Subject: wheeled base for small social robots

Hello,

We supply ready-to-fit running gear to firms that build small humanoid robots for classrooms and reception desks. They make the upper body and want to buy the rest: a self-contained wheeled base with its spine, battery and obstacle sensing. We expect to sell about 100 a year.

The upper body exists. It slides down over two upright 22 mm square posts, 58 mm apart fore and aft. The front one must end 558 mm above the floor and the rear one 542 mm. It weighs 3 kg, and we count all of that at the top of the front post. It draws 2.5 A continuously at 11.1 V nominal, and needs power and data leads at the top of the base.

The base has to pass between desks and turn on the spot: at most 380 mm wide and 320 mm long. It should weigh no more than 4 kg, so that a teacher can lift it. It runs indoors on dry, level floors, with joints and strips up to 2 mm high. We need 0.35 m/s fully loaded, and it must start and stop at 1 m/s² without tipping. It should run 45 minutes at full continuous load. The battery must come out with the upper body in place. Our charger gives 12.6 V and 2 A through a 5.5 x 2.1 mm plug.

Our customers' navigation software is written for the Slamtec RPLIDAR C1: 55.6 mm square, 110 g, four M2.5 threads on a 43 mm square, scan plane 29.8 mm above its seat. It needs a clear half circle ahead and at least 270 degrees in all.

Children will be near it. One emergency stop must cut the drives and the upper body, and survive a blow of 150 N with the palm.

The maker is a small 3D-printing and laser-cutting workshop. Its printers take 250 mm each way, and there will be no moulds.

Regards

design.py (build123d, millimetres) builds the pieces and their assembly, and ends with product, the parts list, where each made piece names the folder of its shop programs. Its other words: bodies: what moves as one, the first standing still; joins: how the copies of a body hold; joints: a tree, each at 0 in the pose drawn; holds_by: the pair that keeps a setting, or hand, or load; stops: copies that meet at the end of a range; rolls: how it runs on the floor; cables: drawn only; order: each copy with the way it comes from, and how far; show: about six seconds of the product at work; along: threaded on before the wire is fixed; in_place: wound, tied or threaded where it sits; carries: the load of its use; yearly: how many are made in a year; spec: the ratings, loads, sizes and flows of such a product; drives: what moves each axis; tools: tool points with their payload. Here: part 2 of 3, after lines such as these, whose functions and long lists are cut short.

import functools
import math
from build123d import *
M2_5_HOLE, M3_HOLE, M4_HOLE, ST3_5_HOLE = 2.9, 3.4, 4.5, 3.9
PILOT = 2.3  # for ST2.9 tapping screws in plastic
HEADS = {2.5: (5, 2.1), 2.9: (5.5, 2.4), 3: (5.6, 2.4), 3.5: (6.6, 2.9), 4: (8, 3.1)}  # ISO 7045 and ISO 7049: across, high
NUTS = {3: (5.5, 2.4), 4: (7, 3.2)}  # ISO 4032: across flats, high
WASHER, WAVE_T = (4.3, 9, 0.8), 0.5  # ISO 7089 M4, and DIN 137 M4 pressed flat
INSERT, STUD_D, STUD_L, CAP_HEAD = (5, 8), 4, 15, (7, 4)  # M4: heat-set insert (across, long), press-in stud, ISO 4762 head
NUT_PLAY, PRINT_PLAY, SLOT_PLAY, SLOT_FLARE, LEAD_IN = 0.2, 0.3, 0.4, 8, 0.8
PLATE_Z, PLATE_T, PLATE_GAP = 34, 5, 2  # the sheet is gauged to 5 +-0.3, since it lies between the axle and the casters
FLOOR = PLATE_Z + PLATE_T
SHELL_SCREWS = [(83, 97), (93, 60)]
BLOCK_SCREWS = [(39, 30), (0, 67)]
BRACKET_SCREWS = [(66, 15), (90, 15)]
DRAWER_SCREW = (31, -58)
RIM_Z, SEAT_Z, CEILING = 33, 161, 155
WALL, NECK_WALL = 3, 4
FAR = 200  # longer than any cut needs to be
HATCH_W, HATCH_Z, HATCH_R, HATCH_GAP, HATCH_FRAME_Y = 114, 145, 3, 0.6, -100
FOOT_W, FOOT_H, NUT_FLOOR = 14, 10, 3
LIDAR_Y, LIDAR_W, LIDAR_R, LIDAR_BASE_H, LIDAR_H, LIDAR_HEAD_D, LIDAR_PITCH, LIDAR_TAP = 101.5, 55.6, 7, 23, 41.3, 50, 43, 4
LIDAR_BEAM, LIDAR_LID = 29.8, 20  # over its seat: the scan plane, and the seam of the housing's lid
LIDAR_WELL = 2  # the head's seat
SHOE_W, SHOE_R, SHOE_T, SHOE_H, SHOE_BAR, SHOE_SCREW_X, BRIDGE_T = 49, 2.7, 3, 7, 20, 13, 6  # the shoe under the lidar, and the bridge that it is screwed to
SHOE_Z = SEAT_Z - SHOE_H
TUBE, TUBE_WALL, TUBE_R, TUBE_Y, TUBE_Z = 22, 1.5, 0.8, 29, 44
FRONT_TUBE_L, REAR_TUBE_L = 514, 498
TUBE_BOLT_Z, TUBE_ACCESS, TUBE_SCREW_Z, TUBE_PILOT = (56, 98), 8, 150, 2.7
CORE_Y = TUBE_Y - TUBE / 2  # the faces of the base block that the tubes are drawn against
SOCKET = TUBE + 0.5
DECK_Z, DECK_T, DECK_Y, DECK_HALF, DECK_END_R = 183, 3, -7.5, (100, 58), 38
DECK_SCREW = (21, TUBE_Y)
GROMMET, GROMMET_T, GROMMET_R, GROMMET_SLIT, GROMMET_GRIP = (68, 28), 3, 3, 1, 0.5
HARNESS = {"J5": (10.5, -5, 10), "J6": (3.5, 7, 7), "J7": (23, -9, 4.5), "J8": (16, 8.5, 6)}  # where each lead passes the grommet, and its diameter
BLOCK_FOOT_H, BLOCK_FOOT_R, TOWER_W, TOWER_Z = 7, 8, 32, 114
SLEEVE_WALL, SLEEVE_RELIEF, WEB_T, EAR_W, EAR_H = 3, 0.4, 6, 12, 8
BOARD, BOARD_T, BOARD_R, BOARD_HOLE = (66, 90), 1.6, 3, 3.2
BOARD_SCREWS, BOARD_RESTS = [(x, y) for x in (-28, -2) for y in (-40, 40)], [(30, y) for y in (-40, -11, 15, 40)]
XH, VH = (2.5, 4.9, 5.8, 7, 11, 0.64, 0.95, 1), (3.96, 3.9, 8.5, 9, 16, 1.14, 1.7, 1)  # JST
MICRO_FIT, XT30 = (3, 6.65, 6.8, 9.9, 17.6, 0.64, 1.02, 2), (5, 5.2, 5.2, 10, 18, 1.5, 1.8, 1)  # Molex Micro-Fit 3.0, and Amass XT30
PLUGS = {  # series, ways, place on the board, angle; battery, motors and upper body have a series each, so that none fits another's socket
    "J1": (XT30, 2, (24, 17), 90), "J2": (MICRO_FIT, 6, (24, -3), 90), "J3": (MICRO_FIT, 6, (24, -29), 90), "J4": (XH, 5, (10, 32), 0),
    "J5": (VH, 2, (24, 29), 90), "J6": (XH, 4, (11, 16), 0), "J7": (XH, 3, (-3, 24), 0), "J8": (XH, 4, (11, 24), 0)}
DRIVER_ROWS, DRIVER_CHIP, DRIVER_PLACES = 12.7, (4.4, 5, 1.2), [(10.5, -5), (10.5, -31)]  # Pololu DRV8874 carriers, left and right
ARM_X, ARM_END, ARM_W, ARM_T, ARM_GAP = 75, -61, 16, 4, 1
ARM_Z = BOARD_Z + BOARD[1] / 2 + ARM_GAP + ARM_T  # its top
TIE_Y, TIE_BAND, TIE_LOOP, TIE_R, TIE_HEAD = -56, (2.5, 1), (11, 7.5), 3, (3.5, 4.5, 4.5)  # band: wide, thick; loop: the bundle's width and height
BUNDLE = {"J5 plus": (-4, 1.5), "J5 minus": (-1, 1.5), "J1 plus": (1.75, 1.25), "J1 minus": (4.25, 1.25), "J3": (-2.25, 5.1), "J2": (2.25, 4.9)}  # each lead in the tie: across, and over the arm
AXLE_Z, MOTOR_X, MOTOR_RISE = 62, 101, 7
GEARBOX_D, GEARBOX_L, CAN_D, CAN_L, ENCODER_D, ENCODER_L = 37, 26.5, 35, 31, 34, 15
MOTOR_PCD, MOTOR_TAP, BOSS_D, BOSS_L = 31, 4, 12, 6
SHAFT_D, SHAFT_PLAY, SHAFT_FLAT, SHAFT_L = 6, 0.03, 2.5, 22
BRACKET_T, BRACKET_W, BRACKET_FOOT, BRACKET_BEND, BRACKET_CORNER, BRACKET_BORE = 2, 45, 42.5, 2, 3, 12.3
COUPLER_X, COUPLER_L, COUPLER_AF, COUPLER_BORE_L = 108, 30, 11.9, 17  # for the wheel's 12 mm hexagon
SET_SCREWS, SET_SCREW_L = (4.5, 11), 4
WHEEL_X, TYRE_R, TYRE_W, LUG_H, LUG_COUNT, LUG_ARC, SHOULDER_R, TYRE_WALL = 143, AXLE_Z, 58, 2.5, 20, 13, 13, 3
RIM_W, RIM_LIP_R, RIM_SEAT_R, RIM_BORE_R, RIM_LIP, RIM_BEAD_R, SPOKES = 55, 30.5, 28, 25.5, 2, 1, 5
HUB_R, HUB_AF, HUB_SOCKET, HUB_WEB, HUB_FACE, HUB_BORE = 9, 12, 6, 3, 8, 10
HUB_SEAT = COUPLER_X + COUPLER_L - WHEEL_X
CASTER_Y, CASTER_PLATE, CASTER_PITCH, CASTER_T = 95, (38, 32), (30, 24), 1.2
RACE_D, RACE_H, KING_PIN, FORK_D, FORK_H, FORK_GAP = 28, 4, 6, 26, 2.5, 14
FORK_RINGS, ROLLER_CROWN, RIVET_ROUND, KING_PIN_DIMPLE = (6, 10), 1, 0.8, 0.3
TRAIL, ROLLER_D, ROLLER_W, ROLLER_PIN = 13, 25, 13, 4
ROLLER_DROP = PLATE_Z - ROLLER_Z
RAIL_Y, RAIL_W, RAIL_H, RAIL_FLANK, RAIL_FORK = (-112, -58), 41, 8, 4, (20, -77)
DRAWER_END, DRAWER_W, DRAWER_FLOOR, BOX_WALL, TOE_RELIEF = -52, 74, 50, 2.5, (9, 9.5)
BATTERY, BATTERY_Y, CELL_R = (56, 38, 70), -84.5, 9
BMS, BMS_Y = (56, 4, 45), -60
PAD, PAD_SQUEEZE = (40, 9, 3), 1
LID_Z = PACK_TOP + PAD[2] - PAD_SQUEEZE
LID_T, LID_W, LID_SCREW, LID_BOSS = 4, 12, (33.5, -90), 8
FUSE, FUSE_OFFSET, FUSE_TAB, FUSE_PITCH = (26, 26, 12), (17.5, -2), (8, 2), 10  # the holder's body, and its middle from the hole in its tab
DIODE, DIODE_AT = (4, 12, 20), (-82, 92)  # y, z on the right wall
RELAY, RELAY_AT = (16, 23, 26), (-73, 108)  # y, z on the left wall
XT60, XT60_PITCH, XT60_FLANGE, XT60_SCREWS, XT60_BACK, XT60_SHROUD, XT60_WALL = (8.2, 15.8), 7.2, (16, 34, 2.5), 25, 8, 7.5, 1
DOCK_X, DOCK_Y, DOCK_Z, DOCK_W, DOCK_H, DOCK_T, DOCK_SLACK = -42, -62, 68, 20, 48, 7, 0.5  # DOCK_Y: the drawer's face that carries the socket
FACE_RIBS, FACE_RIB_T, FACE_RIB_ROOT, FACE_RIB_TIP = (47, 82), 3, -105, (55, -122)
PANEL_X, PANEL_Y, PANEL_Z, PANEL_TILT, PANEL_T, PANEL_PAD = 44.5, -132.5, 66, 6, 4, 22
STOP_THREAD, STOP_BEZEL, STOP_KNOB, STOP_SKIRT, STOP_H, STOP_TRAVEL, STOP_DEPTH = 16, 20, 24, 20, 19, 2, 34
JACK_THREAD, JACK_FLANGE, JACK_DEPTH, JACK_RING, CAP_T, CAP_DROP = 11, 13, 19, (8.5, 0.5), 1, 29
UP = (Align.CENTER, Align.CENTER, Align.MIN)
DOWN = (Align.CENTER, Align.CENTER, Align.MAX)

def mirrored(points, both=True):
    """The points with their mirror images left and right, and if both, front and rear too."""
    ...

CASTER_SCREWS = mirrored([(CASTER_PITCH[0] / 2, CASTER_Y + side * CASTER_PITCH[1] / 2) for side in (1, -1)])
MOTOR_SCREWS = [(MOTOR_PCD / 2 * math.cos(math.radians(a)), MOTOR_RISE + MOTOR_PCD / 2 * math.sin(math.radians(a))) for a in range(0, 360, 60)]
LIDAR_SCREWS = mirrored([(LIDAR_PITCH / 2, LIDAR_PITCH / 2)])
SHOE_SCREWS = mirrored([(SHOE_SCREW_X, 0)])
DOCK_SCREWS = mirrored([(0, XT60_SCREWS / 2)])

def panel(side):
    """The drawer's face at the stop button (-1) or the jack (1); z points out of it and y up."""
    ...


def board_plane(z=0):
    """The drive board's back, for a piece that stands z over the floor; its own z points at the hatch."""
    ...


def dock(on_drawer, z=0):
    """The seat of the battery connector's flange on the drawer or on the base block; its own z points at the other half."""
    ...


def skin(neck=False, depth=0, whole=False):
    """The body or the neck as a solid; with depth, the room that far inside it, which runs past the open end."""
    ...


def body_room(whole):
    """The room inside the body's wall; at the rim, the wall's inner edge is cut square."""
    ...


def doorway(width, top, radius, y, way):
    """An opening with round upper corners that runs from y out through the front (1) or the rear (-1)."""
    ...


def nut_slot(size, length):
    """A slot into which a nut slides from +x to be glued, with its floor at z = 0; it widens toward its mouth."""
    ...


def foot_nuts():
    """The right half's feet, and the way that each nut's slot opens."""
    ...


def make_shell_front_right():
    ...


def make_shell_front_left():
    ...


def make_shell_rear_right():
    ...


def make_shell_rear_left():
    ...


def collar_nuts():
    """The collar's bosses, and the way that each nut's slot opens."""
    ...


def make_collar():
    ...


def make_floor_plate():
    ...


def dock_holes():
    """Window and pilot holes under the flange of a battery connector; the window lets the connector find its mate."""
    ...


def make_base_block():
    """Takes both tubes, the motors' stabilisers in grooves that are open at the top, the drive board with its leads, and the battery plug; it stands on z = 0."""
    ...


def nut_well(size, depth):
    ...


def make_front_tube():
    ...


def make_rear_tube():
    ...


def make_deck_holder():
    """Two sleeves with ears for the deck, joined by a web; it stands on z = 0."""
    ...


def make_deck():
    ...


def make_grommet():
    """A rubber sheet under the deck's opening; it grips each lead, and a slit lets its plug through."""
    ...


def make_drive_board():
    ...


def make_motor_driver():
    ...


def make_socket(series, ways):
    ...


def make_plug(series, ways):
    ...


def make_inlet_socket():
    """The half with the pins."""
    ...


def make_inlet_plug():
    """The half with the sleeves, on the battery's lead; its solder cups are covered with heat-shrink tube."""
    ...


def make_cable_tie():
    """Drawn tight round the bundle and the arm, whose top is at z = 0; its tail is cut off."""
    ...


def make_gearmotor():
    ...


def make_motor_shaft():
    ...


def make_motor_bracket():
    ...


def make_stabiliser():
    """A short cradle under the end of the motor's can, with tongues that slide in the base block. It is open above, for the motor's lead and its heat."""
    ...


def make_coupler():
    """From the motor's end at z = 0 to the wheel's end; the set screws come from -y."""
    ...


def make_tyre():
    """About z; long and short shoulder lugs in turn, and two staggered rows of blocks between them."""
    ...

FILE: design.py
def make_rim():
    """About z, with its face toward +z: five forked spokes fall away to a deep hub."""
    half, pitch = RIM_W / 2, 360 / SPOKES
    with BuildSketch() as window:  # between two spokes
        with BuildLine():
            edge = Spline((RIM_BORE_R, -12), (16, -7.5), (HUB_R, 0), (16, 7.5), (RIM_BORE_R, 12))
            Polyline(edge @ 1, (RIM_LIP_R, 0), edge @ 0)
        make_face()
    with BuildSketch() as fork:  # in a spoke's fork
        Polygon((16.5, 0), (RIM_SEAT_R, -5.5), (RIM_SEAT_R, 5.5), align=None)
    with BuildPart() as rim:
        with BuildSketch(Plane.XZ):  # the dish of the spokes
            with BuildLine():
                RadiusArc((HUB_R - 2, HUB_FACE), (RIM_BORE_R + 1, half - 4), 45)
                Polyline((RIM_BORE_R + 1, half - 4), (RIM_BORE_R + 1, half - 14), (HUB_R - 2, HUB_SEAT), (HUB_R - 2, HUB_FACE))
            make_face()
        revolve(axis=Axis.Z)
        with BuildSketch():
            with PolarLocations(0, SPOKES, pitch / 2):
                add(window.sketch)
            with PolarLocations(0, SPOKES):
                add(fork.sketch)
        extrude(amount=RIM_W, both=True, mode=Mode.SUBTRACT)
        with BuildSketch(Plane.XZ):  # barrel with its lips, and hub
            Polygon((RIM_BORE_R, -half), (RIM_LIP_R, -half), (RIM_LIP_R, RIM_LIP - half), (RIM_SEAT_R, RIM_LIP - half), (RIM_SEAT_R, half - RIM_LIP), (RIM_LIP_R, half - RIM_LIP),
                    (RIM_LIP_R, half - 0.6), (RIM_LIP_R - 0.6, half), (RIM_SEAT_R, half), (RIM_SEAT_R - 1, half - 1.5), (RIM_BORE_R, half - 2), align=None)
            with Locations((RIM_SEAT_R, half - RIM_BEAD_R / 2)):  # a round bead inside the lip
                Circle(RIM_BEAD_R)
            with Locations((0, HUB_SEAT - HUB_SOCKET)):
                Rectangle(HUB_R, HUB_FACE - HUB_SEAT + HUB_SOCKET, align=(Align.MIN, Align.MIN))
        revolve(axis=Axis.Z)
        with BuildSketch(Plane.XY.offset(HUB_SEAT)):
            RegularPolygon(HUB_AF / 2, 6, major_radius=False, rotation=30)
        extrude(amount=-HUB_SOCKET, mode=Mode.SUBTRACT)
        with Locations((0, 0, half)):
            CounterBoreHole(WASHER[0] / 2, HUB_BORE / 2, half - HUB_SEAT - HUB_WEB)
    return rim.part


# ---------------------------------------------------------------- casters; their origin is on the floor plate's underside

def make_caster_plate():
    with BuildPart() as plate:
        with BuildSketch():
            RectangleRounded(*CASTER_PLATE, 4)
            with GridLocations(CASTER_PLATE[0] + 2 * 38.5, 0, 2, 1):  # waisted sides
                Circle(40, mode=Mode.SUBTRACT)
            with GridLocations(*CASTER_PITCH, 2, 2):
                Circle(M4_HOLE / 2, mode=Mode.SUBTRACT)
        extrude(amount=-CASTER_T)
        Cylinder(RACE_D / 2, RACE_H, align=DOWN)
        fillet(plate.edges().sort_by(Axis.Z)[0], 2)
        Cylinder(KING_PIN / 2, RACE_H + FORK_H, align=DOWN)
        with Locations((0, 0, -RACE_H - FORK_H - 0.1)):  # the king pin's head
            Cylinder(KING_PIN / 2, 1)
            Cylinder(KING_PIN / 2 + 2, 1, align=DOWN)
        fillet(plate.edges().sort_by(Axis.Z)[0], RIVET_ROUND)
        with BuildSketch(plate.faces().sort_by(Axis.Z)[0]):  # the riveting punch's mark
            Circle(KING_PIN / 2)
        extrude(amount=-KING_PIN_DIMPLE, mode=Mode.SUBTRACT)
    return plate.part


def make_caster_fork():
    top = -RACE_H - 0.1
    with BuildPart() as fork:
        with Locations((0, 0, top)):
            Cylinder(FORK_D / 2, FORK_H - 0.1, align=DOWN)
            Hole((KING_PIN + 0.2) / 2, FORK_H)
        with Locations((0, 0, -RACE_H - FORK_H - 0.2)):  # rings pressed into the crown
            for radius in FORK_RINGS:
                Torus(radius, 0.8, mode=Mode.SUBTRACT)
        with BuildSketch(Plane.YZ.offset(FORK_GAP / 2), Plane.YZ.offset(-FORK_GAP / 2 - CASTER_T)):  # legs
            with BuildLine():
                Polyline((-9, top), (9, top), (9, top - FORK_H))
                CenterArc((TRAIL, -ROLLER_DROP), 4.5, 0, 360)
            make_hull()
        extrude(amount=CASTER_T)
        with Locations(Plane.YZ):  # the riveted axle
            with Locations((TRAIL, -ROLLER_DROP)):
                Cylinder(ROLLER_PIN / 2, FORK_GAP)
                with Locations((0, 0, FORK_GAP / 2 + CASTER_T + 0.5), (0, 0, -FORK_GAP / 2 - CASTER_T - 0.5)):
                    Cylinder(3.2, 1)
        heads = fork.faces().filter_by(Axis.X).sort_by(Axis.X)
        fillet(heads[0].edges() + heads[-1].edges(), RIVET_ROUND)
    return fork.part


def make_caster_wheel():
    """About z."""
    with BuildPart() as wheel:
        with BuildSketch(Plane.XZ):  # a crowned tread
            bore, edge, half = (ROLLER_PIN + 0.15) / 2, ROLLER_D / 2 - ROLLER_CROWN, ROLLER_W / 2
            with BuildLine():
                ThreePointArc((edge, -half), (ROLLER_D / 2, 0), (edge, half))
                Polyline((edge, half), (bore, half), (bore, -half), (edge, -half))
            make_face()
            fillet(vertices().group_by(Axis.X)[-1], 1)
        revolve(axis=Axis.Z)
    return wheel.part


# ---------------------------------------------------------------- the lidar; its origin is on its seat

def make_lidar_base():
    with BuildPart() as base:
        with BuildSketch():
            RectangleRounded(LIDAR_W, LIDAR_W, LIDAR_R)
        extrude(amount=LIDAR_BASE_H)
        fillet(base.edges().group_by(Axis.Z)[-1], 0.8)
        with Locations((0, 0, LIDAR_BASE_H)):
            Hole(LIDAR_HEAD_D / 2 + 0.5, LIDAR_WELL + 0.5)
            with Locations(*LIDAR_SCREWS):  # the housing's own screws lie in wells
                Hole(2.2, 2)
        with Locations(*[(x, y, LIDAR_BASE_H - 2) for x, y in LIDAR_SCREWS]):
            Cylinder(1.8, 1.4, align=UP)
            with Locations((0, 0, 1.4)):
                Box(2.2, 0.5, 0.8, align=DOWN, mode=Mode.SUBTRACT)
                Box(0.5, 2.2, 0.8, align=DOWN, mode=Mode.SUBTRACT)
        with BuildSketch(Plane.XY.offset(LIDAR_LID)):  # seam of the lid
            Rectangle(2 * LIDAR_W, 2 * LIDAR_W)
            RectangleRounded(LIDAR_W - 0.8, LIDAR_W - 0.8, LIDAR_R - 0.4, mode=Mode.SUBTRACT)
        extrude(amount=0.4, mode=Mode.SUBTRACT)
        with Locations((0, 0, LIDAR_BASE_H - LIDAR_WELL - 0.5)):  # spindle
            Cylinder(4, 8, align=UP)
        with Locations(*LIDAR_SCREWS):
            Cylinder(2.5 / 2, LIDAR_TAP, align=UP, mode=Mode.SUBTRACT)
        with BuildSketch(Plane.XZ.offset(-LIDAR_W / 2)):  # the sunk field of the name plate
            with Locations((0, LIDAR_BASE_H / 2 - 1)):
                RectangleRounded(30, 9, 3)
        extrude(amount=0.5, mode=Mode.SUBTRACT)
    return base.part


def make_lidar_shoe():
    """The shell curls in under the lidar's front screws, so the lidar is screwed to this shoe on the bench, and the shoe to the shell on their middle line."""
    with BuildPart() as shoe:
        with BuildSketch():
            RectangleRounded(SHOE_W, SHOE_W, SHOE_R)
            with Locations(*LIDAR_SCREWS):
                Circle(M2_5_HOLE / 2, mode=Mode.SUBTRACT)
        extrude(amount=-SHOE_T)
        Box(SHOE_W, SHOE_BAR, SHOE_H, align=DOWN)
        chamfer(shoe.faces().sort_by(Axis.Z)[0].edges(), LEAD_IN)
        with Locations(*SHOE_SCREWS):
            Hole(M3_HOLE / 2, SHOE_H)
            with Locations((0, 0, NUT_FLOOR - SHOE_H)):
                add(nut_well(3, SHOE_H - NUT_FLOOR), mode=Mode.SUBTRACT)
    return shoe.part


def make_lidar_head():
    bottom = LIDAR_BASE_H - LIDAR_WELL
    with BuildPart() as head:
        with Locations((0, 0, bottom)):
            Cylinder(LIDAR_HEAD_D / 2, LIDAR_H - bottom, align=UP)
        chamfer(head.edges().sort_by(Axis.Z)[-1], 2.5)
        with Locations((0, 0, bottom)):
            Cylinder(4.05, 7.5, align=UP, mode=Mode.SUBTRACT)
        with BuildSketch(Plane.XY.offset(LIDAR_H)):  # ring and dimple in the top
            Circle(11.5)
            Circle(11, mode=Mode.SUBTRACT)
            Circle(1.5)
        extrude(amount=-0.4, mode=Mode.SUBTRACT)
        with Locations((1.5 - LIDAR_HEAD_D / 2, 0, LIDAR_BASE_H + 1)):  # the flat window
            Box(LIDAR_HEAD_D, LIDAR_HEAD_D, LIDAR_H - LIDAR_BASE_H - 4.5, align=(Align.MAX, Align.CENTER, Align.MIN), mode=Mode.SUBTRACT)
    return head.part


# ---------------------------------------------------------------- the battery drawer

def dovetail(play, y0, y1):
    """The rail's section from y0 to y1, larger by play."""
    foot, top = RAIL_W / 2 + play, RAIL_W / 2 + RAIL_FLANK + play
    with BuildPart() as rail:
        with BuildSketch(Plane.XZ.offset(-y0)):
            with Locations((0, FLOOR)):
                Polygon((-foot, 0), (foot, 0), (foot, 2 - play), (top, 2 + RAIL_FLANK - play), (top, RAIL_H + play), (-top, RAIL_H + play), (-top, 2 + RAIL_FLANK - play), (-foot, 2 - play), align=None)
        extrude(amount=y0 - y1)
    return rail.part


def make_battery_rail():
    with BuildPart() as rail:
        add(dovetail(0, *RAIL_Y))
        chamfer(rail.faces().sort_by(Axis.Y)[0].edges().filter_by(lambda e: e.center().Z > FLOOR + RAIL_H - 1.5), 0.8)
        with BuildSketch(Plane.XY.offset(FLOOR)):  # it forks round the base block's toe
            with Locations((0, RAIL_FORK[1])):
                RectangleRounded(RAIL_FORK[0], FAR, RAIL_FORK[0] / 2 - 1, align=(Align.CENTER, Align.MIN))
        extrude(amount=RAIL_H, mode=Mode.SUBTRACT)
        with Locations(*[(x, y, FLOOR + NUT_FLOOR) for x, y in CASTER_SCREWS if y < 0]):
            Hole(M4_HOLE / 2, RAIL_H)
            add(nut_well(4, RAIL_H - NUT_FLOOR), mode=Mode.SUBTRACT)
    return rail.part


def make_battery_holder():
    """The drawer: its face is a piece of the rear skin."""
    width, depth, _ = (s + 1 for s in BATTERY)
    with BuildPart() as room:
        add(body_room(whole=True))
        with Locations((0, DRAWER_END, FLOOR)):  # sole
            Box(DRAWER_W, FAR, DRAWER_FLOOR - FLOOR, align=(Align.CENTER, Align.MAX, Align.MIN), mode=Mode.SUBTRACT)
        with BuildSketch(Plane.XY.offset(DRAWER_FLOOR)):  # walls round battery and management board, running on to the face
            with Locations((0, BMS_Y + BMS[1] / 2 + PRINT_PLAY + BOX_WALL)):
                Rectangle(width + 2 * BOX_WALL, FAR, align=(Align.CENTER, Align.MAX))
            with Locations((0, BATTERY_Y)):
                Rectangle(width, depth, mode=Mode.SUBTRACT)
            with Locations((0, BATTERY_Y - depth / 2 - BOX_WALL)):
                Rectangle(width, FAR, align=(Align.CENTER, Align.MAX), mode=Mode.SUBTRACT)
        extrude(amount=LID_Z - DRAWER_FLOOR, mode=Mode.SUBTRACT)
        with BuildSketch(Plane.XZ.offset(-LID_SCREW[1])):  # bosses for the lid, on gussets
            wall, tip = width / 2 + BOX_WALL / 2, LID_SCREW[0] + LID_BOSS / 2
            Polygon((wall, LID_Z), (wall, LID_Z - 18), (tip, LID_Z - 10), (tip, LID_Z), align=None)
            mirror(about=Plane.YZ)
        extrude(amount=LID_BOSS / 2, both=True, mode=Mode.SUBTRACT)
        with BuildSketch(*[Plane.XY.offset(z) for z in FACE_RIBS]):  # ribs under and over button and jack, which take a blow on the button
            Polygon((wall, FACE_RIB_ROOT), (wall, -FAR), (FACE_RIB_TIP[0], -FAR), FACE_RIB_TIP, align=None)
            mirror(about=Plane.YZ)
        extrude(amount=FACE_RIB_T, dir=(0, 0, 1), mode=Mode.SUBTRACT)
        with Locations((DOCK_X - DOCK_W / 2, DOCK_Y, FLOOR)):  # lug for the battery socket
            Box(DOCK_W / 2 - DOCK_X - wall, DOCK_T, DOCK_H, align=(Align.MIN, Align.MAX, Align.MIN), mode=Mode.SUBTRACT)
        with Locations((0, HATCH_FRAME_Y - 5, HATCH_Z - HATCH_GAP - WALL)):  # lip under the top edge
            Box(FAR, FAR, 2 * WALL, align=(Align.CENTER, Align.MAX, Align.MIN), mode=Mode.SUBTRACT)
        with Locations(panel(1), panel(-1)):
            Cylinder(PANEL_PAD / 2, 2 * PANEL_T, mode=Mode.SUBTRACT)
    with BuildPart() as holder:
        add(skin(whole=True))
        add(doorway(HATCH_W - 2 * HATCH_GAP, HATCH_Z - HATCH_GAP, HATCH_R, DRAWER_END + 1, -1), mode=Mode.INTERSECT)
        add(room.part, mode=Mode.SUBTRACT)
        add(dovetail(PRINT_PLAY, RAIL_Y[0] - PRINT_PLAY, DRAWER_END), mode=Mode.SUBTRACT)
        with Locations((0, -BLOCK_SCREWS[1][1] - TOE_RELIEF[0] / 2, FLOOR)):  # clears the screw in the base block's toe
            Box(TOE_RELIEF[0], FAR, TOE_RELIEF[1], align=(Align.CENTER, Align.MIN, Align.MIN), mode=Mode.SUBTRACT)
        with Locations((0, BMS_Y, LID_Z)):
            Box(width, BMS[1] + 2 * PRINT_PLAY, BMS[2], align=DOWN, mode=Mode.SUBTRACT)
        with Locations(*[(x, y, LID_Z) for x, y in mirrored([LID_SCREW], both=False)]):
            Hole(PILOT / 2, 10)
        for x, y in mirrored([DRAWER_SCREW], both=False):
            with Locations(Location((x, y, FLOOR), 0 if x > 0 else 180)):
                Cylinder(M3_HOLE / 2, 9, align=UP, mode=Mode.SUBTRACT)
                with Locations((0, 0, NUT_FLOOR)):
                    add(nut_slot(3, FOOT_W), mode=Mode.SUBTRACT)
        with Locations(dock(on_drawer=True)):
            add(dock_holes(), mode=Mode.SUBTRACT)
        for side, thread, seat in ((-1, STOP_THREAD, STOP_BEZEL), (1, JACK_THREAD, JACK_FLANGE + 2)):
            with Locations(panel(side)):
                Cylinder((thread + PRINT_PLAY) / 2, 2 * PANEL_T, mode=Mode.SUBTRACT)
                Cylinder(seat / 2 + PRINT_PLAY, PANEL_T, align=UP, mode=Mode.SUBTRACT)
    return holder.part


def make_battery_lid():
    """Keeps battery and management board in their pockets."""
    with BuildPart() as lid:
        with BuildSketch():
            SlotCenterToCenter(2 * LID_SCREW[0], LID_BOSS + 1)
            RectangleRounded(LID_W, BMS_Y + BMS[1] - LID_SCREW[1], 2, align=(Align.CENTER, Align.MIN))
            with GridLocations(2 * LID_SCREW[0], 0, 2, 1):
                Circle(M3_HOLE / 2, mode=Mode.SUBTRACT)
        extrude(amount=LID_T)
    return lid.part


def make_pad():
    with BuildPart() as pad:
        Box(*PAD, align=DOWN)
    return pad.part


def make_fuse_holder():
    """It lies flat, about the hole in its tab, with its leads toward +y and its cap toward -y."""
    with BuildPart() as holder:
        with Locations(FUSE_OFFSET):
            Box(*FUSE, align=UP)
        fillet(holder.edges().filter_by(Axis.Y), 2)
        with BuildSketch():
            with Locations((FUSE_TAB[0] / 2, 0)):
                SlotCenterToCenter(FUSE_TAB[0], FUSE_TAB[0])
            Circle(M3_HOLE / 2, mode=Mode.SUBTRACT)
        extrude(amount=FUSE_TAB[1])
    return holder.part


@functools.cache
def xt60_flange():
    """What both halves share: the flange, on its seat at z = 0, and the body behind it."""
    with BuildPart() as flange:
        with BuildSketch():
            RectangleRounded(*XT60_FLANGE[:2], 5)
            with Locations(*DOCK_SCREWS):
                Circle(M3_HOLE / 2, mode=Mode.SUBTRACT)
        extrude(amount=XT60_FLANGE[2])
        Box(*XT60, XT60_BACK, align=DOWN)
    return flange.part


def xt60_nose():
    """The section in which the halves mate; two cut corners key it."""
    with BuildSketch() as nose:
        Rectangle(*(side - 2 * XT60_WALL for side in XT60))
        chamfer(vertices().group_by(Axis.Y)[-1], 1.8)
    return nose.sketch


def make_battery_socket():
    """The half with the sleeves, which is live while the drawer is out."""
    with BuildPart() as socket:
        add(xt60_flange())
        with BuildSketch(Plane.XY.offset(XT60_FLANGE[2])):
            add(xt60_nose())
        extrude(amount=XT60_SHROUD)
        chamfer(socket.faces().sort_by(Axis.Z)[-1].edges(), 0.6)
    return socket.part


def make_battery_plug():
    """The half with the pins."""
    with BuildPart() as plug:
        add(xt60_flange())
        with BuildSketch(Plane.XY.offset(XT60_FLANGE[2])):
            Rectangle(*XT60)
            add(xt60_nose(), rotation=180, mode=Mode.SUBTRACT)
        extrude(amount=XT60_SHROUD)
        chamfer(plug.faces().sort_by(Axis.Z)[-1].inner_wires()[0].edges(), 0.6)
    return plug.part


def make_charge_diode():
    """It lies against a wall at x = 0, with its input below and its output above."""
    with BuildPart() as module:
        Box(*DIODE, align=(Align.MIN, Align.CENTER, Align.CENTER))
        fillet(module.edges().filter_by(Axis.Z), 1)
    return module.part


def make_stop_relay():
    """It lies against a wall at x = 0, with two leads above and two below."""
    with BuildPart() as relay:
        Box(*RELAY, align=(Align.MAX, Align.CENTER, Align.CENTER))
        fillet(relay.edges().filter_by(Axis.Z), 1)
    return relay.part


def make_tail_cap():
    """Over the end of a 3 mm lead, which comes from -z."""
    # It covers the live tail until the chest is fitted
    with BuildPart() as cap:
        with Locations((0, 0, 0.5)):
            Cylinder(3.8 / 2, 8, align=DOWN)
        Cylinder(3 / 2, 8, align=DOWN, mode=Mode.SUBTRACT)
    return cap.part


def make_battery():
    with BuildPart() as pack:
        with BuildSketch():
            RectangleRounded(*BATTERY[:2], CELL_R)
        extrude(amount=BATTERY[2])
        fillet(pack.edges().filter_by(Plane.XY), 1.5)
    return pack.part


def make_management_board():
    with BuildPart() as board:
        with Locations((0, -BMS[1] / 2)):
            Box(BMS[0], 1.6, BMS[2], align=(Align.CENTER, Align.MIN, Align.MIN))
        with Locations(Plane.XZ):  # power transistors
            with Locations((0, BMS[2] / 2)):
                with GridLocations(10, 22, 5, 2):
                    Box(7, 9, BMS[1])
    return board.part


def make_stop_body():
    """About z, from the panel's face."""
    with BuildPart() as body:
        Cylinder(STOP_BEZEL / 2, 2, align=UP)
        chamfer(body.edges().sort_by(Axis.Z)[-1], 0.5)
        Cylinder(STOP_THREAD / 2 - 1, STOP_H / 2, align=UP)
        Cylinder(STOP_THREAD / 2, STOP_DEPTH - 20, align=DOWN)
        Cylinder(STOP_THREAD / 2 - 1, STOP_DEPTH - 6, align=DOWN)
        with GridLocations(0, 8, 1, 2):  # terminals
            Box(4.8, 0.8, STOP_DEPTH, align=DOWN)
    return body.part


def make_stop_knob():
    with BuildPart() as knob:
        with BuildSketch(Plane.XZ):
            bore, skirt, cap, bottom = STOP_THREAD / 2 - 0.95, STOP_SKIRT / 2, STOP_KNOB / 2, 2 + STOP_TRAVEL
            Polygon((bore, bottom), (skirt, bottom), (skirt, STOP_H - 9), (cap, STOP_H - 8), (cap, STOP_H), (0, STOP_H), (0, STOP_H / 2 + STOP_TRAVEL + 0.5), (bore, STOP_H / 2 + STOP_TRAVEL + 0.5), align=None)
            fillet(vertices().sort_by_distance((cap, STOP_H))[0], 4.5)
        revolve(axis=Axis.Z)
    return knob.part

def make_jack():
    """DC socket 5.5 x 2.1, about z, from the face of its cap's ring."""
    with BuildPart() as jack:
        Cylinder(JACK_FLANGE / 2, 3, align=UP)
        fillet(jack.edges().sort_by(Axis.Z)[-1], 1)
        with BuildSketch(Plane.XY.offset(3)):  # the sleeve's rim stands proud round the mouth
            Circle(JACK_RING[0] / 2)
            Circle(5.7 / 2, mode=Mode.SUBTRACT)
        extrude(amount=JACK_RING[1])
        Cylinder(JACK_THREAD / 2, JACK_DEPTH - 7, align=DOWN)
        with GridLocations(0, 6, 1, 2):  # terminals
            Box(2.5, 0.5, JACK_DEPTH, align=DOWN)
        with BuildSketch(Plane.XY.offset(3)):
            Circle(5.7 / 2)
            Circle(2 / 2, mode=Mode.SUBTRACT)
        extrude(amount=-9.5, mode=Mode.SUBTRACT)
    return jack.part


def make_jack_cap():
    """A ring under the jack's flange, a strap, and the open cap with its stopper and tab."""
    with BuildPart() as cap:
        with BuildSketch():
            Circle(JACK_FLANGE / 2 + 0.5)
            with Locations((0, -CAP_DROP)):
                Circle(4.5)
                with Locations((0, -5)):
                    SlotOverall(9, 4, rotation=90)
            Rectangle(2.5, CAP_DROP, align=(Align.CENTER, Align.MAX))
            Circle(JACK_THREAD / 2 + 0.05, mode=Mode.SUBTRACT)
        extrude(amount=CAP_T)
        with Locations((0, -CAP_DROP)):
            Cylinder(4.5, 2.5, align=UP)
            Cylinder(5.7 / 2, 6.5, align=UP)
        fillet(cap.edges().sort_by(Axis.Z)[-1], 1)
    return cap.part


# ---------------------------------------------------------------- standard parts

@functools.cache
def make_screw(size, length, pointed=False):
    across, high = HEADS[size]
    with BuildPart() as screw:
        Cylinder(across / 2, high, align=UP)
        fillet(screw.edges().sort_by(Axis.Z)[-1], high / 2)
        Cylinder(size / 2, length, align=DOWN)
        chamfer(screw.edges().sort_by(Axis.Z)[0], size * (0.4 if pointed else 0.12))
        with Locations((0, 0, high)):  # cross recess
            Box(size * 1.1, size / 4, high * 0.6, align=DOWN, mode=Mode.SUBTRACT)
            Box(size / 4, size * 1.1, high * 0.6, align=DOWN, mode=Mode.SUBTRACT)
    return screw.part


def make_cap_screw(length):
    with BuildPart() as screw:
        Cylinder(CAP_HEAD[0] / 2, CAP_HEAD[1], align=UP)
        chamfer(screw.edges().sort_by(Axis.Z)[-1], 0.4)
        Cylinder(4 / 2, length, align=DOWN)
        chamfer(screw.edges().sort_by(Axis.Z)[0], 0.5)
        with BuildSketch(Plane.XY.offset(CAP_HEAD[1])):
            RegularPolygon(3 / 2, 6, major_radius=False)
        extrude(amount=-2.2, mode=Mode.SUBTRACT)
    return screw.part


def make_stud():
    with BuildPart() as stud:
        Cylinder(STUD_D / 2, STUD_L, align=UP)
        chamfer(stud.edges().sort_by(Axis.Z)[-1], 0.5)
    return stud.part


def make_insert():
    with BuildPart() as insert:
        Cylinder(INSERT[0] / 2, INSERT[1], align=DOWN)
        Hole(4 / 2)
    return insert.part


def make_set_screw():
    with BuildPart() as screw:
        Cylinder(4 / 2, SET_SCREW_L, align=DOWN)
        chamfer(screw.edges().sort_by(Axis.Z)[0], 0.5)
        with BuildSketch():
            RegularPolygon(2 / 2, 6, major_radius=False)
        extrude(amount=-1.5, mode=Mode.SUBTRACT)
    return screw.part


@functools.cache
def make_nut(size, flats=None, height=None):
    flats, height = (flats, height) if flats else NUTS[size]
    with BuildPart() as nut:
        with BuildSketch():
            RegularPolygon(flats / 2, 6, major_radius=False)
            Circle(size / 2, mode=Mode.SUBTRACT)
        extrude(amount=height)
    return nut.part


def make_washer(thickness):
    with BuildPart() as washer:
        Cylinder(WASHER[1] / 2, thickness, align=UP)
        Hole(WASHER[0] / 2)
    return washer.part


# ---------------------------------------------------------------- assembly

SIDES = (Rot(0, 0, 180), Rot(0, 0, 0))  # left, right
FLIP, OUTWARD = Rot(180, 0, 0), Rot(0, 90, 0)
MOTORS = [side * Pos(MOTOR_X, 0, AXLE_Z) for side in SIDES]
COUPLERS = [side * Pos(COUPLER_X, 0, AXLE_Z) * OUTWARD * Rot(0, 0, -90) for side in SIDES]
WHEELS = [side * Pos(WHEEL_X, 0, AXLE_Z) * OUTWARD for side in SIDES]
CASTERS = [side * Pos(0, -CASTER_Y, PLATE_Z) for side in SIDES]
LIDAR, BOARD_AT = Pos(0, LIDAR_Y, SEAT_Z), board_plane().location
TUBE_SEATS = [Plane((0, way * CORE_Y, z), z_dir=(0, way, 0)).location for way in (1, -1) for z in TUBE_BOLT_Z]  # front, rear
STOP, JACK = panel(-1).location, panel(1).location
MAIN_FUSE, CHARGE_FUSE = (Location((side * LID_SCREW[0], LID_SCREW[1], LID_Z + LID_T), angle) for side, angle in ((-1, 0), (1, 180)))
BATTERY_SOCKET, BATTERY_PLUG = dock(on_drawer=True).location, dock(on_drawer=False).location
CHARGE_DIODE = Pos((BATTERY[0] + 1) / 2 + BOX_WALL, *DIODE_AT)
STOP_RELAY = Pos(-(BATTERY[0] + 1) / 2 - BOX_WALL, *RELAY_AT)
ON_BOARD = {ref: BOARD_AT * Location((*at, BOARD_T), angle) for ref, (_, _, at, angle) in PLUGS.items()}
HARNESS_ENDS = {"J6": ((-102, 114, 145), (-0.1, 0.6, -0.8)), "J7": ((-110, 101, 153), (-0.2, 0.7, -0.7)), "J8": ((-49, 99, 176), (-0.1, 0.5, -0.8))}  # where each lead ends, and its way there
SLEEVE_END, TAILS = ((-94, 127, 141), (-0.1, 0.5, -0.8)), {"plus": ((-144, 120, 116), (-1, 0, 0)), "minus": ((-95, 135, 106), (0, 0, -1))}  # the same for the power lead and its two cores
HANGING = {ref: Plane(end, z_dir=-Vector(way)).location * Pos(0, 0, -XH[4]) for ref, (end, way) in HARNESS_ENDS.items()}

if __name__ == "__main__":
    motor, shaft, bracket, stabiliser, coupler, set_screw = make_gearmotor(), make_motor_shaft(), make_motor_bracket(), make_stabiliser(), make_coupler(), make_set_screw()
    tyre, rim, caster_plate, caster_fork, caster_wheel = make_tyre(), make_rim(), make_caster_plate(), make_caster_fork(), make_caster_wheel()
    m3_nut, m4_nut, stud, insert, cap_screw, tail_cap = make_nut(3), make_nut(4), make_stud(), make_insert(), make_cap_screw(8), make_tail_cap()
    washer, wave_washer = make_washer(WASHER[2]), make_washer(WAVE_T)
    assembly = Compound(children=[
        Pos(0, 0, PLATE_Z) * make_floor_plate(),  # Floor plate-1
        Pos() * make_shell_front_left(),  # Shell front left-1
        Pos() * make_shell_front_right(),  # Shell front right-1
        Pos() * make_shell_rear_left(),  # Shell rear left-1
        Pos() * make_shell_rear_right(),  # Shell rear right-1
        *[side * Location((x, y, FLOOR + NUT_FLOOR), angle) * m4_nut for side in SIDES for x, y, angle in foot_nuts()],  # Shell nut
        *[Pos(x, y, PLATE_Z) * FLIP * make_screw(4, 12) for x, y in mirrored(SHELL_SCREWS)],  # Shell screw
        Pos() * make_collar(),  # Collar-1
        *[Location((x, y, SEAT_Z + NUT_FLOOR), angle) * m3_nut for x, y, angle in collar_nuts()],  # Collar nut
        *[Pos(x, y, CEILING) * FLIP * make_screw(3, 12) for x, y, _ in collar_nuts()],  # Collar screw
        LIDAR * make_lidar_base(),  # Lidar base-1
        LIDAR * make_lidar_head(),  # Lidar head-1
        LIDAR * make_lidar_shoe(),  # Lidar shoe-1
        *[LIDAR * Pos(x, y, -SHOE_T) * FLIP * make_screw(2.5, 6) for x, y in LIDAR_SCREWS],  # Lidar screw
        *[Pos(x, LIDAR_Y, SHOE_Z + NUT_FLOOR) * m3_nut for x, _ in SHOE_SCREWS],  # Shoe nut
        *[Pos(x, LIDAR_Y, SHOE_Z - BRIDGE_T) * FLIP * make_screw(3, 12) for x, _ in SHOE_SCREWS],  # Shoe screw
        Pos(0, 0, FLOOR) * make_base_block(),  # Base block-1
        *[Pos(x, y, FLOOR + NUT_FLOOR) * m4_nut for x, y in mirrored(BLOCK_SCREWS)],  # Block nut
        *[Pos(x, y, PLATE_Z) * FLIP * make_screw(4, 14) for x, y in mirrored(BLOCK_SCREWS)],  # Block screw
        Pos(0, TUBE_Y, TUBE_Z) * make_front_tube(),  # Front tube-1
        Pos(0, -TUBE_Y, TUBE_Z) * make_rear_tube(),  # Rear tube-1
        *[at * insert for at in TUBE_SEATS],  # Tube insert
        *[at * Pos(0, 0, TUBE_WALL) * cap_screw for at in TUBE_SEATS],  # Tube bolt
        *[at * bracket for at in MOTORS],  # Motor bracket
        *[Pos(x, y, FLOOR + BRACKET_T) * FLIP * stud for x, y in mirrored(BRACKET_SCREWS)],  # Bracket stud
        *[Pos(x, y, PLATE_Z) * FLIP * washer for x, y in mirrored(BRACKET_SCREWS)],  # Bracket washer
        *[Pos(x, y, PLATE_Z - WASHER[2]) * FLIP * m4_nut for x, y in mirrored(BRACKET_SCREWS)],  # Bracket nut
        *[at * motor for at in MOTORS],  # Gearmotor
        *[at * shaft for at in MOTORS],  # Motor shaft
        *[at * stabiliser for at in MOTORS],  # Stabiliser
        *[at * Pos(BRACKET_T, y, z) * OUTWARD * make_screw(3, 5) for at in MOTORS for y, z in MOTOR_SCREWS],  # Motor screw
        *[at * coupler for at in COUPLERS],  # Coupler
        *[side * Pos(COUPLER_X + x, 0, AXLE_Z + SHAFT_FLAT + SET_SCREW_L) * set_screw for side in SIDES for x in SET_SCREWS],  # Set screw
        *[at * rim for at in WHEELS],  # Rim
        *[at * tyre for at in WHEELS],  # Tyre
        *[at * Pos(0, 0, HUB_SEAT + HUB_WEB) * washer for at in WHEELS],  # Wheel washer
        *[at * Pos(0, 0, HUB_SEAT + HUB_WEB + WASHER[2]) * wave_washer for at in WHEELS],  # Wheel spring washer
        *[at * Pos(0, 0, HUB_SEAT + HUB_WEB + WASHER[2] + WAVE_T) * make_screw(4, 12) for at in WHEELS],  # Wheel screw
        *[at * caster_plate for at in CASTERS],  # Caster plate
        *[at * caster_fork for at in CASTERS],  # Caster fork
        *[at * Pos(0, TRAIL, -ROLLER_DROP) * OUTWARD * caster_wheel for at in CASTERS],  # Caster wheel
        *[Pos(x, y, PLATE_Z - CASTER_T) * FLIP * make_screw(4, 14) for x, y in CASTER_SCREWS],  # Caster screw
        *[Pos(x, y, FLOOR) * washer for x, y in CASTER_SCREWS if y > 0],  # Caster washer
        *[Pos(x, y, FLOOR + WASHER[2]) * m4_nut for x, y in CASTER_SCREWS if y > 0],  # Caster nut
        Pos() * make_battery_rail(),  # Battery rail-1
        *[Pos(x, y, FLOOR + NUT_FLOOR) * m4_nut for x, y in CASTER_SCREWS if y < 0],  # Rail nut
        Pos() * make_battery_holder(),  # Battery holder-1
        *[Pos(x, y, FLOOR + NUT_FLOOR) * m3_nut for x, y in mirrored([DRAWER_SCREW], both=False)],  # Drawer nut
        *[Pos(x, y, PLATE_Z) * FLIP * make_screw(3, 12) for x, y in mirrored([DRAWER_SCREW], both=False)],  # Drawer screw
        Pos(0, BATTERY_Y, DRAWER_FLOOR) * make_battery(),  # Battery-1
        Pos(0, BMS_Y, LID_Z - BMS[2]) * make_management_board(),  # Management board-1
        Pos(0, LID_SCREW[1], LID_Z) * make_battery_lid(),  # Battery lid-1
        Pos(0, LID_SCREW[1], LID_Z) * make_pad(),  # Battery pad-1
        MAIN_FUSE * make_fuse_holder(),  # Fuse holder-1
        CHARGE_FUSE * make_fuse_holder(),  # Charge fuse holder-1
        *[at * Pos(0, 0, FUSE_TAB[1]) * make_screw(2.9, 13, True) for at in (MAIN_FUSE, CHARGE_FUSE)],  # Lid screw
        CHARGE_DIODE * make_charge_diode(),  # Charge diode-1
        STOP_RELAY * make_stop_relay(),  # Stop relay-1
        BATTERY_SOCKET * make_battery_socket(),  # Battery socket-1
        BATTERY_PLUG * make_battery_plug(),  # Battery plug-1
        *[at * Pos(x, y, XT60_FLANGE[2]) * make_screw(2.9, 9.5, True) for at in (BATTERY_SOCKET, BATTERY_PLUG) for x, y in DOCK_SCREWS],  # Connector screw
        STOP * make_stop_body(),  # Stop button-1
        STOP * make_stop_knob(),  # Stop knob-1
        STOP * Pos(0, 0, -PANEL_T) * FLIP * Rot(0, 0, 30) * make_nut(STOP_THREAD, 19, 3),  # Button nut-1
        JACK * make_jack_cap(),  # Jack cap-1
        JACK * Pos(0, 0, CAP_T) * make_jack(),  # Charging jack-1
        JACK * Pos(0, 0, -PANEL_T) * FLIP * make_nut(JACK_THREAD, 14, 2.5),  # Jack nut-1
        Pos(0, 0, TOWER_Z) * make_deck_holder(),  # Deck holder-1
        *[SIDES[0] * Pos(SOCKET / 2 + SLEEVE_WALL, y, TUBE_SCREW_Z) * OUTWARD * make_screw(3.5, 9.5, True) for y in (-TUBE_Y, TUBE_Y)],  # Holder screw
        BOARD_AT * make_drive_board(),  # Drive board-1
        *[BOARD_AT * Pos(x, y, BOARD_T) * make_screw(2.9, 9.5, True) for x, y in BOARD_SCREWS],  # Board screw
        *[BOARD_AT * Pos(x, y, BOARD_T) * make_motor_driver() for x, y in DRIVER_PLACES],  # Motor driver
        ON_BOARD["J1"] * make_inlet_socket(),  # Inlet socket-1
        ON_BOARD["J1"] * make_inlet_plug(),  # Inlet plug-1
        ON_BOARD["J5"] * make_socket(VH, 2),  # Power socket-1
        ON_BOARD["J5"] * make_plug(VH, 2),  # Power plug-1
        *[ON_BOARD[ref] * make_socket(MICRO_FIT, 6) for ref in ("J2", "J3")],  # Motor socket
        *[ON_BOARD[ref] * make_plug(MICRO_FIT, 6) for ref in ("J2", "J3")],  # Motor plug
        Pos(ARM_X, TIE_Y, ARM_Z) * make_cable_tie(),  # Cable tie-1
        ON_BOARD["J4"] * make_socket(XH, 5),  # Lidar socket-1
        ON_BOARD["J4"] * make_plug(XH, 5),  # Lidar plug-1
        *[ON_BOARD[ref] * make_socket(XH, 4) for ref in ("J6", "J8")],  # Link socket
        *[ON_BOARD[ref] * make_plug(XH, 4) for ref in ("J6", "J8")],  # Link plug
        ON_BOARD["J7"] * make_socket(XH, 3),  # Servo socket-1
        ON_BOARD["J7"] * make_plug(XH, 3),  # Servo plug-1
        *[HANGING[ref] * make_plug(XH, 4) for ref in ("J6", "J8")],  # Chest link plug
        HANGING["J7"] * make_plug(XH, 3),  # Chest servo plug-1
        Plane(TAILS["plus"][0], z_dir=TAILS["plus"][1]).location * tail_cap,  # Red tail cap-1
        Plane(TAILS["minus"][0], z_dir=TAILS["minus"][1]).location * tail_cap,  # Black tail cap-1
        Pos(0, 0, DECK_Z) * make_deck(),  # Deck-1
        Pos(0, 0, DECK_Z - GROMMET_T) * make_grommet(),  # Grommet-1
        *[Pos(x, y, DECK_Z - NUT_FLOOR) * FLIP * m3_nut for x, y in mirrored([DECK_SCREW])],  # Deck nut
        *[Pos(x, y, DECK_Z + DECK_T) * make_screw(3, 10) for x, y in mirrored([DECK_SCREW])],  # Deck screw
    ])


def copies(name, count, first=1):
    return [f"{name}-{k}" for k in range(first, first + count)]


def put(what, way, travel):
    return {"put": what if isinstance(what, list) else [what], "from": list(way), "travel": travel}


def point(at, *local):
    return list((at * Pos(*local)).position)


def lead(diameter, finish, start, *through, leaves=(0, 0, 1), arrives=(0, 0, -1)):
    """A cable on the frame, in a smooth curve through its points; it lies straight in the tie."""
    points = [Vector(*p) for p in (start, *through)]
    ways = [Vector(*leaves), *(Vector(0, c.Y - a.Y, 0) if p in TIED.values() else (b - a).normalized() + (c - b).normalized() for p, a, b, c in zip(through, points, points[1:], points[2:])), Vector(*arrives)]
    return {"d": diameter, "finish": finish, "through": [["frame", list(p), list(w.normalized())] for p, w in zip(points, ways)]}


def plug_top(ref, pole=0):
    """Where a lead leaves its plug; of a pair, the plus (1) is the upper core and the minus (-1) the lower."""
    pitch, _, _, _, mated, *_ = PLUGS[ref][0]
    return point(ON_BOARD[ref], pole * pitch / 2, 0, mated)


def on_bms(x):
    return (x, BMS_Y - BMS[1] / 2 + 0.8, LID_Z)


def on_fuse(at, side):
    return point(at, FUSE_OFFSET[0] + side * FUSE_PITCH / 2, FUSE_OFFSET[1] + FUSE[1] / 2, FUSE[2] / 2)


def on_diode(side, end):
    return point(CHARGE_DIODE, DIODE[0] / 2, side * DIODE[1] / 4, end * DIODE[2] / 2)


def on_relay(side, end):
    """The contact's leads are the outer ones (1), the coil's the inner (-1)."""
    return point(STOP_RELAY, -(2 + side) * RELAY[0] / 4, -RELAY[1] / 3, end * RELAY[2] / 2)


def on_xt60(at, plus):
    """The plus contact is the upper one."""
    x, y, z = point(at, 0, 0, -XT60_BACK)
    return x, y, z + (XT60_PITCH if plus else -XT60_PITCH) / 2


def sleeve(ref, *over, arrives):
    """A braided sleeve, from under the deck, through the grommet and over the collar."""
    x, y, diameter = HARNESS[ref]
    return lead(diameter, "black fabric", SLEEVE_STARTS[ref], (x, y, DECK_Z - GROMMET_T / 2), *over, leaves=UP_THE_SLEEVE, arrives=arrives)


def thread(diameter, pitch, start, end, male=False):
    return {"male": male, "d": diameter, "pitch": pitch, "from": list(start), "to": list(end)}


def printed(folder, finish, material="PETG"):
    return {"folder": folder, "material": material, "finish": finish}


def bought(name, material, finish, grams, **more):
    return {"bought": name, "material": material, "finish": finish, "grams": grams, **more}


ABOVE, BELOW, LEFT, RIGHT, AHEAD, BEHIND = (0, 0, 1), (0, 0, -1), (-1, 0, 0), (1, 0, 0), (0, 1, 0), (0, -1, 0)
OUT_OF_PANEL, INTO_PANEL = tuple(panel(1).z_dir), tuple(-panel(1).z_dir)
WHITE, BLACK, GREY, RED, YELLOW = "#e9ecea plastic", "#17181a plastic", "#3a3c40 plastic", "#d8281e plastic", "#e8b818 plastic"
ENCODER_TOP = (MOTOR_X - GEARBOX_L - CAN_L - ENCODER_L / 2, 0, AXLE_Z + MOTOR_RISE + ENCODER_D / 2)
SLEEVE_STARTS, UP_THE_SLEEVE = {"J5": (22, -6, 161), "J6": (19, 8, 159), "J8": (31, 9, 159)}, (-0.5, 0, 0.8)
TIED = {name: (ARM_X + across, TIE_Y, ARM_Z + high) for name, (across, high) in BUNDLE.items()}
GEARMOTOR = "DC gear motor 37 mm, 12 V, 131:1, 76 rpm, 5.5 A at stall, with 5 V Hall encoder of 64 counts"
WHEEL = "RC truck wheel 124 x 58 with 12 mm hexagon, tyre with foam insert glued on its rim"
CASTER = "swivel castor 25 mm with top plate and ball race, 100 N"
LIDAR_UNIT = "lidar Slamtec RPLIDAR C1, 5 V 1.2 W, with its brushless scan motor"
STOP_UNIT = "emergency stop switch 16 mm, latching, twist release, normally closed, 24 V 10 A"
CONNECTORS = {  # unit, colour, grams of each half
    "Inlet": ("XT30 connector, 2 ways, 15 A", YELLOW, 1), "Motor": ("Molex Micro-Fit 3.0 connector with latch, 6 ways, 5 A", BLACK, 1.2),
    "Power": ("JST VH connector, 2 ways, 10 A", "white plastic", 0.6), "Lidar": ("JST XH connector, 5 ways, 3 A", "white plastic", 0.6),
    "Link": ("JST XH connector, 4 ways, 3 A", "white plastic", 0.6), "Servo": ("JST XH connector, 3 ways, 3 A", "white plastic", 0.6)}
SOLDERED = [*copies("Motor driver", 2), "Inlet socket-1", "Power socket-1", *copies("Motor socket", 2), *copies("Link socket", 2), "Lidar socket-1", "Servo socket-1"]
STANDARD = {
    "ISO7045 M4x12": ["Shell screw", "Wheel screw"], "ISO7045 M4x14": ["Block screw", "Caster screw"], "ISO4762 M4x8": ["Tube bolt"], f"INSERT M4x{INSERT[1]}": ["Tube insert"], f"STUD M4x{STUD_L}": ["Bracket stud"],
    "ISO7045 M3x5": ["Motor screw"], "ISO7045 M3x10": ["Deck screw"], "ISO7045 M3x12": ["Collar screw", "Drawer screw", "Shoe screw"], "ISO7045 M2.5x6": ["Lidar screw"],
    "TAPPING 3.5x9.5": ["Holder screw"], "TAPPING 2.9x9.5": ["Board screw", "Connector screw"], "TAPPING 2.9x13": ["Lid screw"], f"ISO4026 M4x{SET_SCREW_L}": ["Set screw"],
    "ISO4032 M4": ["Shell nut", "Block nut", "Bracket nut", "Caster nut", "Rail nut"], "ISO4032 M3": ["Collar nut", "Drawer nut", "Deck nut", "Shoe nut"],
    "ISO7089 M4": ["Bracket washer", "Caster washer", "Wheel washer"], "DIN137 M4": ["Wheel spring washer"]}
GLUED_NUTS = {  # each print, and the nuts that are glued into it before it is moved
    "Shell rear left-1": ["Shell nut-1", "Shell nut-3"], "Shell front left-1": ["Shell nut-2", "Shell nut-4"],
    "Shell front right-1": ["Shell nut-5", "Shell nut-7"], "Shell rear right-1": ["Shell nut-6", "Shell nut-8"],
    "Collar-1": copies("Collar nut", 8), "Deck holder-1": copies("Deck nut", 4), "Battery holder-1": copies("Drawer nut", 2),
    "Base block-1": copies("Block nut", 6), "Battery rail-1": copies("Rail nut", 4), "Lidar shoe-1": copies("Shoe nut", 2)}


def heading(angle, length=1):
    return [round(length * math.cos(math.radians(angle))), round(length * math.sin(math.radians(angle))), 0]


def drive_steps(k, outward):
    """Each drive is built on its bracket, and drops into the base block as one; with shell and wheel off, four nuts under the plate free it to lift straight out."""
    inward = [-c for c in outward]
    return [{"group": f"drive {k}", "steps": [
                {"put": [f"Motor bracket-{k}"]},
                put(copies("Bracket stud", 4, 4 * k - 3), ABOVE, 25),
                put([f"Gearmotor-{k}", f"Motor shaft-{k}"], inward, 70), put(copies("Motor screw", 6, 6 * k - 5), outward, 25),
                put(f"Stabiliser-{k}", inward, 50), put(f"Coupler-{k}", outward, 25), put(copies("Set screw", 2, 2 * k - 1), ABOVE, 15)]},
            put(f"@drive {k}", ABOVE, 120)]


def caster_steps(k):
    return [put([f"Caster plate-{k}", f"Caster fork-{k}", f"Caster wheel-{k}"], BELOW, 30)]


def wheel_steps(k, outward):
    return [put([f"Rim-{k}", f"Tyre-{k}"], outward, 50), put(f"Wheel washer-{k}", outward, 40), put(f"Wheel spring washer-{k}", outward, 40), put(f"Wheel screw-{k}", outward, 45)]


product = {
    "name": "BonicBot A2 wheeled base with spine",
    "yearly": 100,
    "pieces": {
        "Floor plate": {"folder": "floor_plate", "material": "acrylic", "finish": "white plastic"},
        "Deck": {"folder": "deck", "material": "acrylic", "finish": "black plastic"},
        "Grommet": {"folder": "grommet", "material": "rubber EPDM", "finish": "black rubber"},
        "Shell front left": printed("shell_front_left", WHITE),
        "Shell front right": printed("shell_front_right", WHITE),
        "Shell rear left": printed("shell_rear_left", WHITE),
        "Shell rear right": printed("shell_rear_right", WHITE),
        "Battery holder": printed("battery_holder", WHITE),
        "Collar": printed("collar", BLACK),
        "Base block": printed("base_block", GREY),
        "Stabiliser": printed("stabiliser", GREY, "ASA"),  # the can reaches 70 C at the rated torque
        "Lidar shoe": printed("lidar_shoe", GREY),
        "Deck holder": printed("deck_holder", BLACK),
        "Battery rail": printed("battery_rail", GREY),
        "Battery lid": printed("battery_lid", GREY),
        "Front tube": {"folder": "front_tube", "material": "aluminium 6063-T6", "finish": "black paint"},
        "Rear tube": {"folder": "rear_tube", "material": "aluminium 6063-T6", "finish": "black paint"},
        "Motor bracket": {"folder": "motor_bracket", "material": "steel DC01", "finish": "zinc steel"},
        "Drive board": {"folder": "drive_board", "material": "FR4", "finish": "green plastic"},
        "Gearmotor": bought(GEARMOTOR, "steel", "zinc steel", 197, threads=[thread(3, 0.5, (0, y, z), (-MOTOR_TAP, y, z)) for y, z in MOTOR_SCREWS]),
        "Motor shaft": bought(GEARMOTOR, "steel", "steel", 8),
        "Coupler": bought("brass wheel coupler, 6 mm shaft to 12 mm hexagon, 30 long", "brass", "brass", 25,
                          threads=[thread(4, 0.7, (0, 0, COUPLER_L), (0, 0, COUPLER_BORE_L)), *[thread(4, 0.7, (0, -COUPLER_AF / 2, z), (0, -SHAFT_FLAT, z)) for z in SET_SCREWS]]),
        "Tyre": bought(WHEEL, "rubber", "#202123 rubber", 125),
        "Rim": bought(WHEEL, "ABS", "#1c7fc4 paint", 35),
        "Caster plate": bought(CASTER, "steel", "zinc steel", 16),
        "Caster fork": bought(CASTER, "steel", "zinc steel", 12),
        "Caster wheel": bought(CASTER, "PP", "white plastic", 5),
        "Lidar base": bought(LIDAR_UNIT, "PC", BLACK, 75, threads=[thread(2.5, 0.45, (x, y, 0), (x, y, LIDAR_TAP)) for x, y in LIDAR_SCREWS]),
        "Lidar head": bought(LIDAR_UNIT, "PC", BLACK, 35),
        "Battery": bought("lithium-ion battery pack 3S2P 18650, 11.1 V 5.2 Ah, with balance lead and thermistor", "PVC", "#2456a8 plastic", 290),
        "Management board": bought("battery protection board (BMS) 3S 12.6 V 20 A, with balancing, short-circuit cut-off and thermistor input", "FR4", "#17456e plastic", 14),
        "Battery pad": bought("self-adhesive foam tape 9 x 3, 40 long", "foam", "black rubber", 0.2),
        **{name: bought(f"fuse holder with cap and mounting tab, with mini blade fuse {amps} A 32 V", "PA6", BLACK, 8) for name, amps in (("Fuse holder", 10), ("Charge fuse holder", 3))},
        "Motor driver": bought("motor driver Pololu DRV8874 carrier, 4.5 to 37 V, 2.1 A continuous and 6 A peak, with current limit", "FR4", "green plastic", 2),
        "Charge diode": bought("ideal diode module 28 V 5 A, in heat-shrink sleeve", "FR4", BLACK, 2),
        "Stop relay": bought("automotive relay 12 V, normally open, 30 A at 14 V, pull-in 8 V at most, with suppression resistor, in heat-shrink sleeve", "PBT", BLACK, 20),
        "Battery socket": bought("XT60 panel connector, female, 2 ways, 30 A", "PA6", YELLOW, 5),
        "Battery plug": bought("XT60 panel connector, male, 2 ways, 30 A", "PA6", YELLOW, 5),
        "Stop button": bought(STOP_UNIT, "stainless steel", "chrome", 18, threads=[thread(STOP_THREAD, 1, (0, 0, 0), (0, 0, 20 - STOP_DEPTH), male=True)]),
        "Stop knob": bought(STOP_UNIT, "aluminium", "#b3122b paint", 9),
        "Button nut": bought("panel nut M16x1", "brass", "chrome", 3, threads=[thread(STOP_THREAD, 1, (0, 0, 0), (0, 0, 3))]),
        "Charging jack": bought("DC panel socket 5.5 x 2.1, 12.6 V 3 A", "PBT", BLACK, 3, threads=[thread(JACK_THREAD, 1, (0, 0, 0), (0, 0, 7 - JACK_DEPTH), male=True)]),
        "Jack nut": bought("panel nut M11x1", "brass", "chrome", 1.5, threads=[thread(JACK_THREAD, 1, (0, 0, 0), (0, 0, 2.5))]),
        "Jack cap": bought("tethered dust cap for a DC socket", "rubber", "black rubber", 0.5),
        **{f"{name} {part}": bought(unit, "PA6", colour, grams) for name, (unit, colour, grams) in CONNECTORS.items() for part in ("socket", "plug")},
        "Cable tie": bought("cable tie 2.5 x 100", "PA6", BLACK, 0.2, flexible=True),
        "Chest link plug": bought("keyed plug, 2.5 mm pitch, 4 ways, crimped on its lead", "PA6", BLACK, 0.6),
        "Chest servo plug": bought("keyed plug, 2.5 mm pitch, 3 ways, crimped on its lead", "PA6", BLACK, 0.5),
        **{f"{name} tail cap": bought("heat-shrink end cap for a 3 mm lead", "LDPE", colour, 0.1) for name, colour in (("Red", RED), ("Black", BLACK))},
        **{name: {"bought": size} for size, names in STANDARD.items() for name in names},
    },
    "bodies": {
        "frame": ["Floor plate-1"],
        **{f"{side} wheel": [f"{name}-{k}" for name in ("Motor shaft", "Coupler", "Rim", "Tyre", "Wheel washer", "Wheel spring washer", "Wheel screw")] + copies("Set screw", 2, 2 * k - 1) for k, side in ((1, "left"), (2, "right"))},
        **{f"{end} fork": [f"Caster fork-{k}"] for k, end in ((1, "front"), (2, "rear"))},
        **{f"{end} roller": [f"Caster wheel-{k}"] for k, end in ((1, "front"), (2, "rear"))},
        "lidar head": ["Lidar head-1"],
        "stop knob": ["Stop knob-1"],
    },
    # Wheel screws and tube bolts take 0.4 N m and thread locker for plastics (Loctite 425), since their threads open onto the rim and the base block.
    # All nuts on the acrylic run free, so the whole torque clamps: 0.4 N m gives 500 N on a washer, where a drive bracket needs 130 N a stud; nuts in prints take 0.3 N m, 375 N.
    # Those of brackets, base block and casters are then locked with a drop of thread locker for plastics (Loctite 425), since the usual kind crazes acrylic.
    # The battery plug is tightened after a first mating with the drawer, which centres it.
    "joins": [*([name, "Drive board-1", "solder"] for name in SOLDERED), ["Grommet-1", "Deck-1", "glue"], ["Battery pad-1", "Battery lid-1", "glue"], ["Charge diode-1", "Battery holder-1", "glue"], ["Stop relay-1", "Battery holder-1", "glue"],
              ["Cable tie-1", "Base block-1", "tie"],
              *([nut, piece, "glue"] for piece, nuts in GLUED_NUTS.items() for nut in nuts),
              *([name, "Base block-1", "press"] for name in copies("Tube insert", 4)),
              *([name, f"Motor bracket-{k}", "press"] for k in (1, 2) for name in copies("Bracket stud", 4, 4 * k - 3))],
    "joints": [
        *[{"name": f"{side} wheel", "type": "hinge", "on": "frame", "moves": f"{side} wheel", "at": [x, 0, AXLE_Z], "axis": LEFT} for side, x in (("left", -MOTOR_X), ("right", MOTOR_X))],
        *[{"name": f"{end} swivel", "type": "hinge", "on": "frame", "moves": f"{end} fork", "at": [0, y, PLATE_Z - RACE_H], "axis": ABOVE} for end, y in (("front", CASTER_Y), ("rear", -CASTER_Y))],
        *[{"name": f"{end} roller", "type": "hinge", "on": f"{end} fork", "moves": f"{end} roller", "at": point(at, 0, TRAIL, -ROLLER_DROP), "axis": LEFT} for end, at in zip(("front", "rear"), CASTERS)],
        {"name": "lidar scan", "type": "hinge", "on": "frame", "moves": "lidar head", "at": [0, LIDAR_Y, SEAT_Z + LIDAR_BASE_H], "axis": BELOW},
        {"name": "stop", "type": "slide", "on": "frame", "moves": "stop knob", "at": point(STOP, 0, 0, STOP_H / 3), "axis": INTO_PANEL, "range": [0, STOP_TRAVEL], "holds_by": ["Stop button-1", "Stop knob-1"]},
    ],
    "stops": [{"joint": "stop", "at": STOP_TRAVEL, "between": ["Stop knob-1", "Stop button-1"]}],
    # A wheel motor stalls at 4.4 N m and 5.5 A; its driver chops the current at 2.9 A. Its speed is that at 11.1 V under its rolling load.
    "drives": [
        {"joint": "left wheel", "by": ["Gearmotor-1", "Motor shaft-1"], "rated": 0.9, "peak": 2.2, "speed": 400},
        {"joint": "right wheel", "by": ["Gearmotor-2", "Motor shaft-2"], "rated": 0.9, "peak": 2.2, "speed": 400},
        {"joint": "lidar scan", "by": ["Lidar base-1", "Lidar head-1"], "rated": 0.002, "peak": 0.005, "speed": 3600},
    ],
    "rolls": {"along": AHEAD, "wheels": [["left wheel", "Tyre-1"], ["right wheel", "Tyre-2"], ["front roller", "Caster wheel-1"], ["rear roller", "Caster wheel-2"]]},
    "tools": [{"on": "Front tube-1", "at": [0, TUBE_Y, TUBE_Z + FRONT_TUBE_L], "payload_kg": 3}],
    "carries": [{"on": ["Front tube-1", "Rear tube-1"], "newtons": 30}],
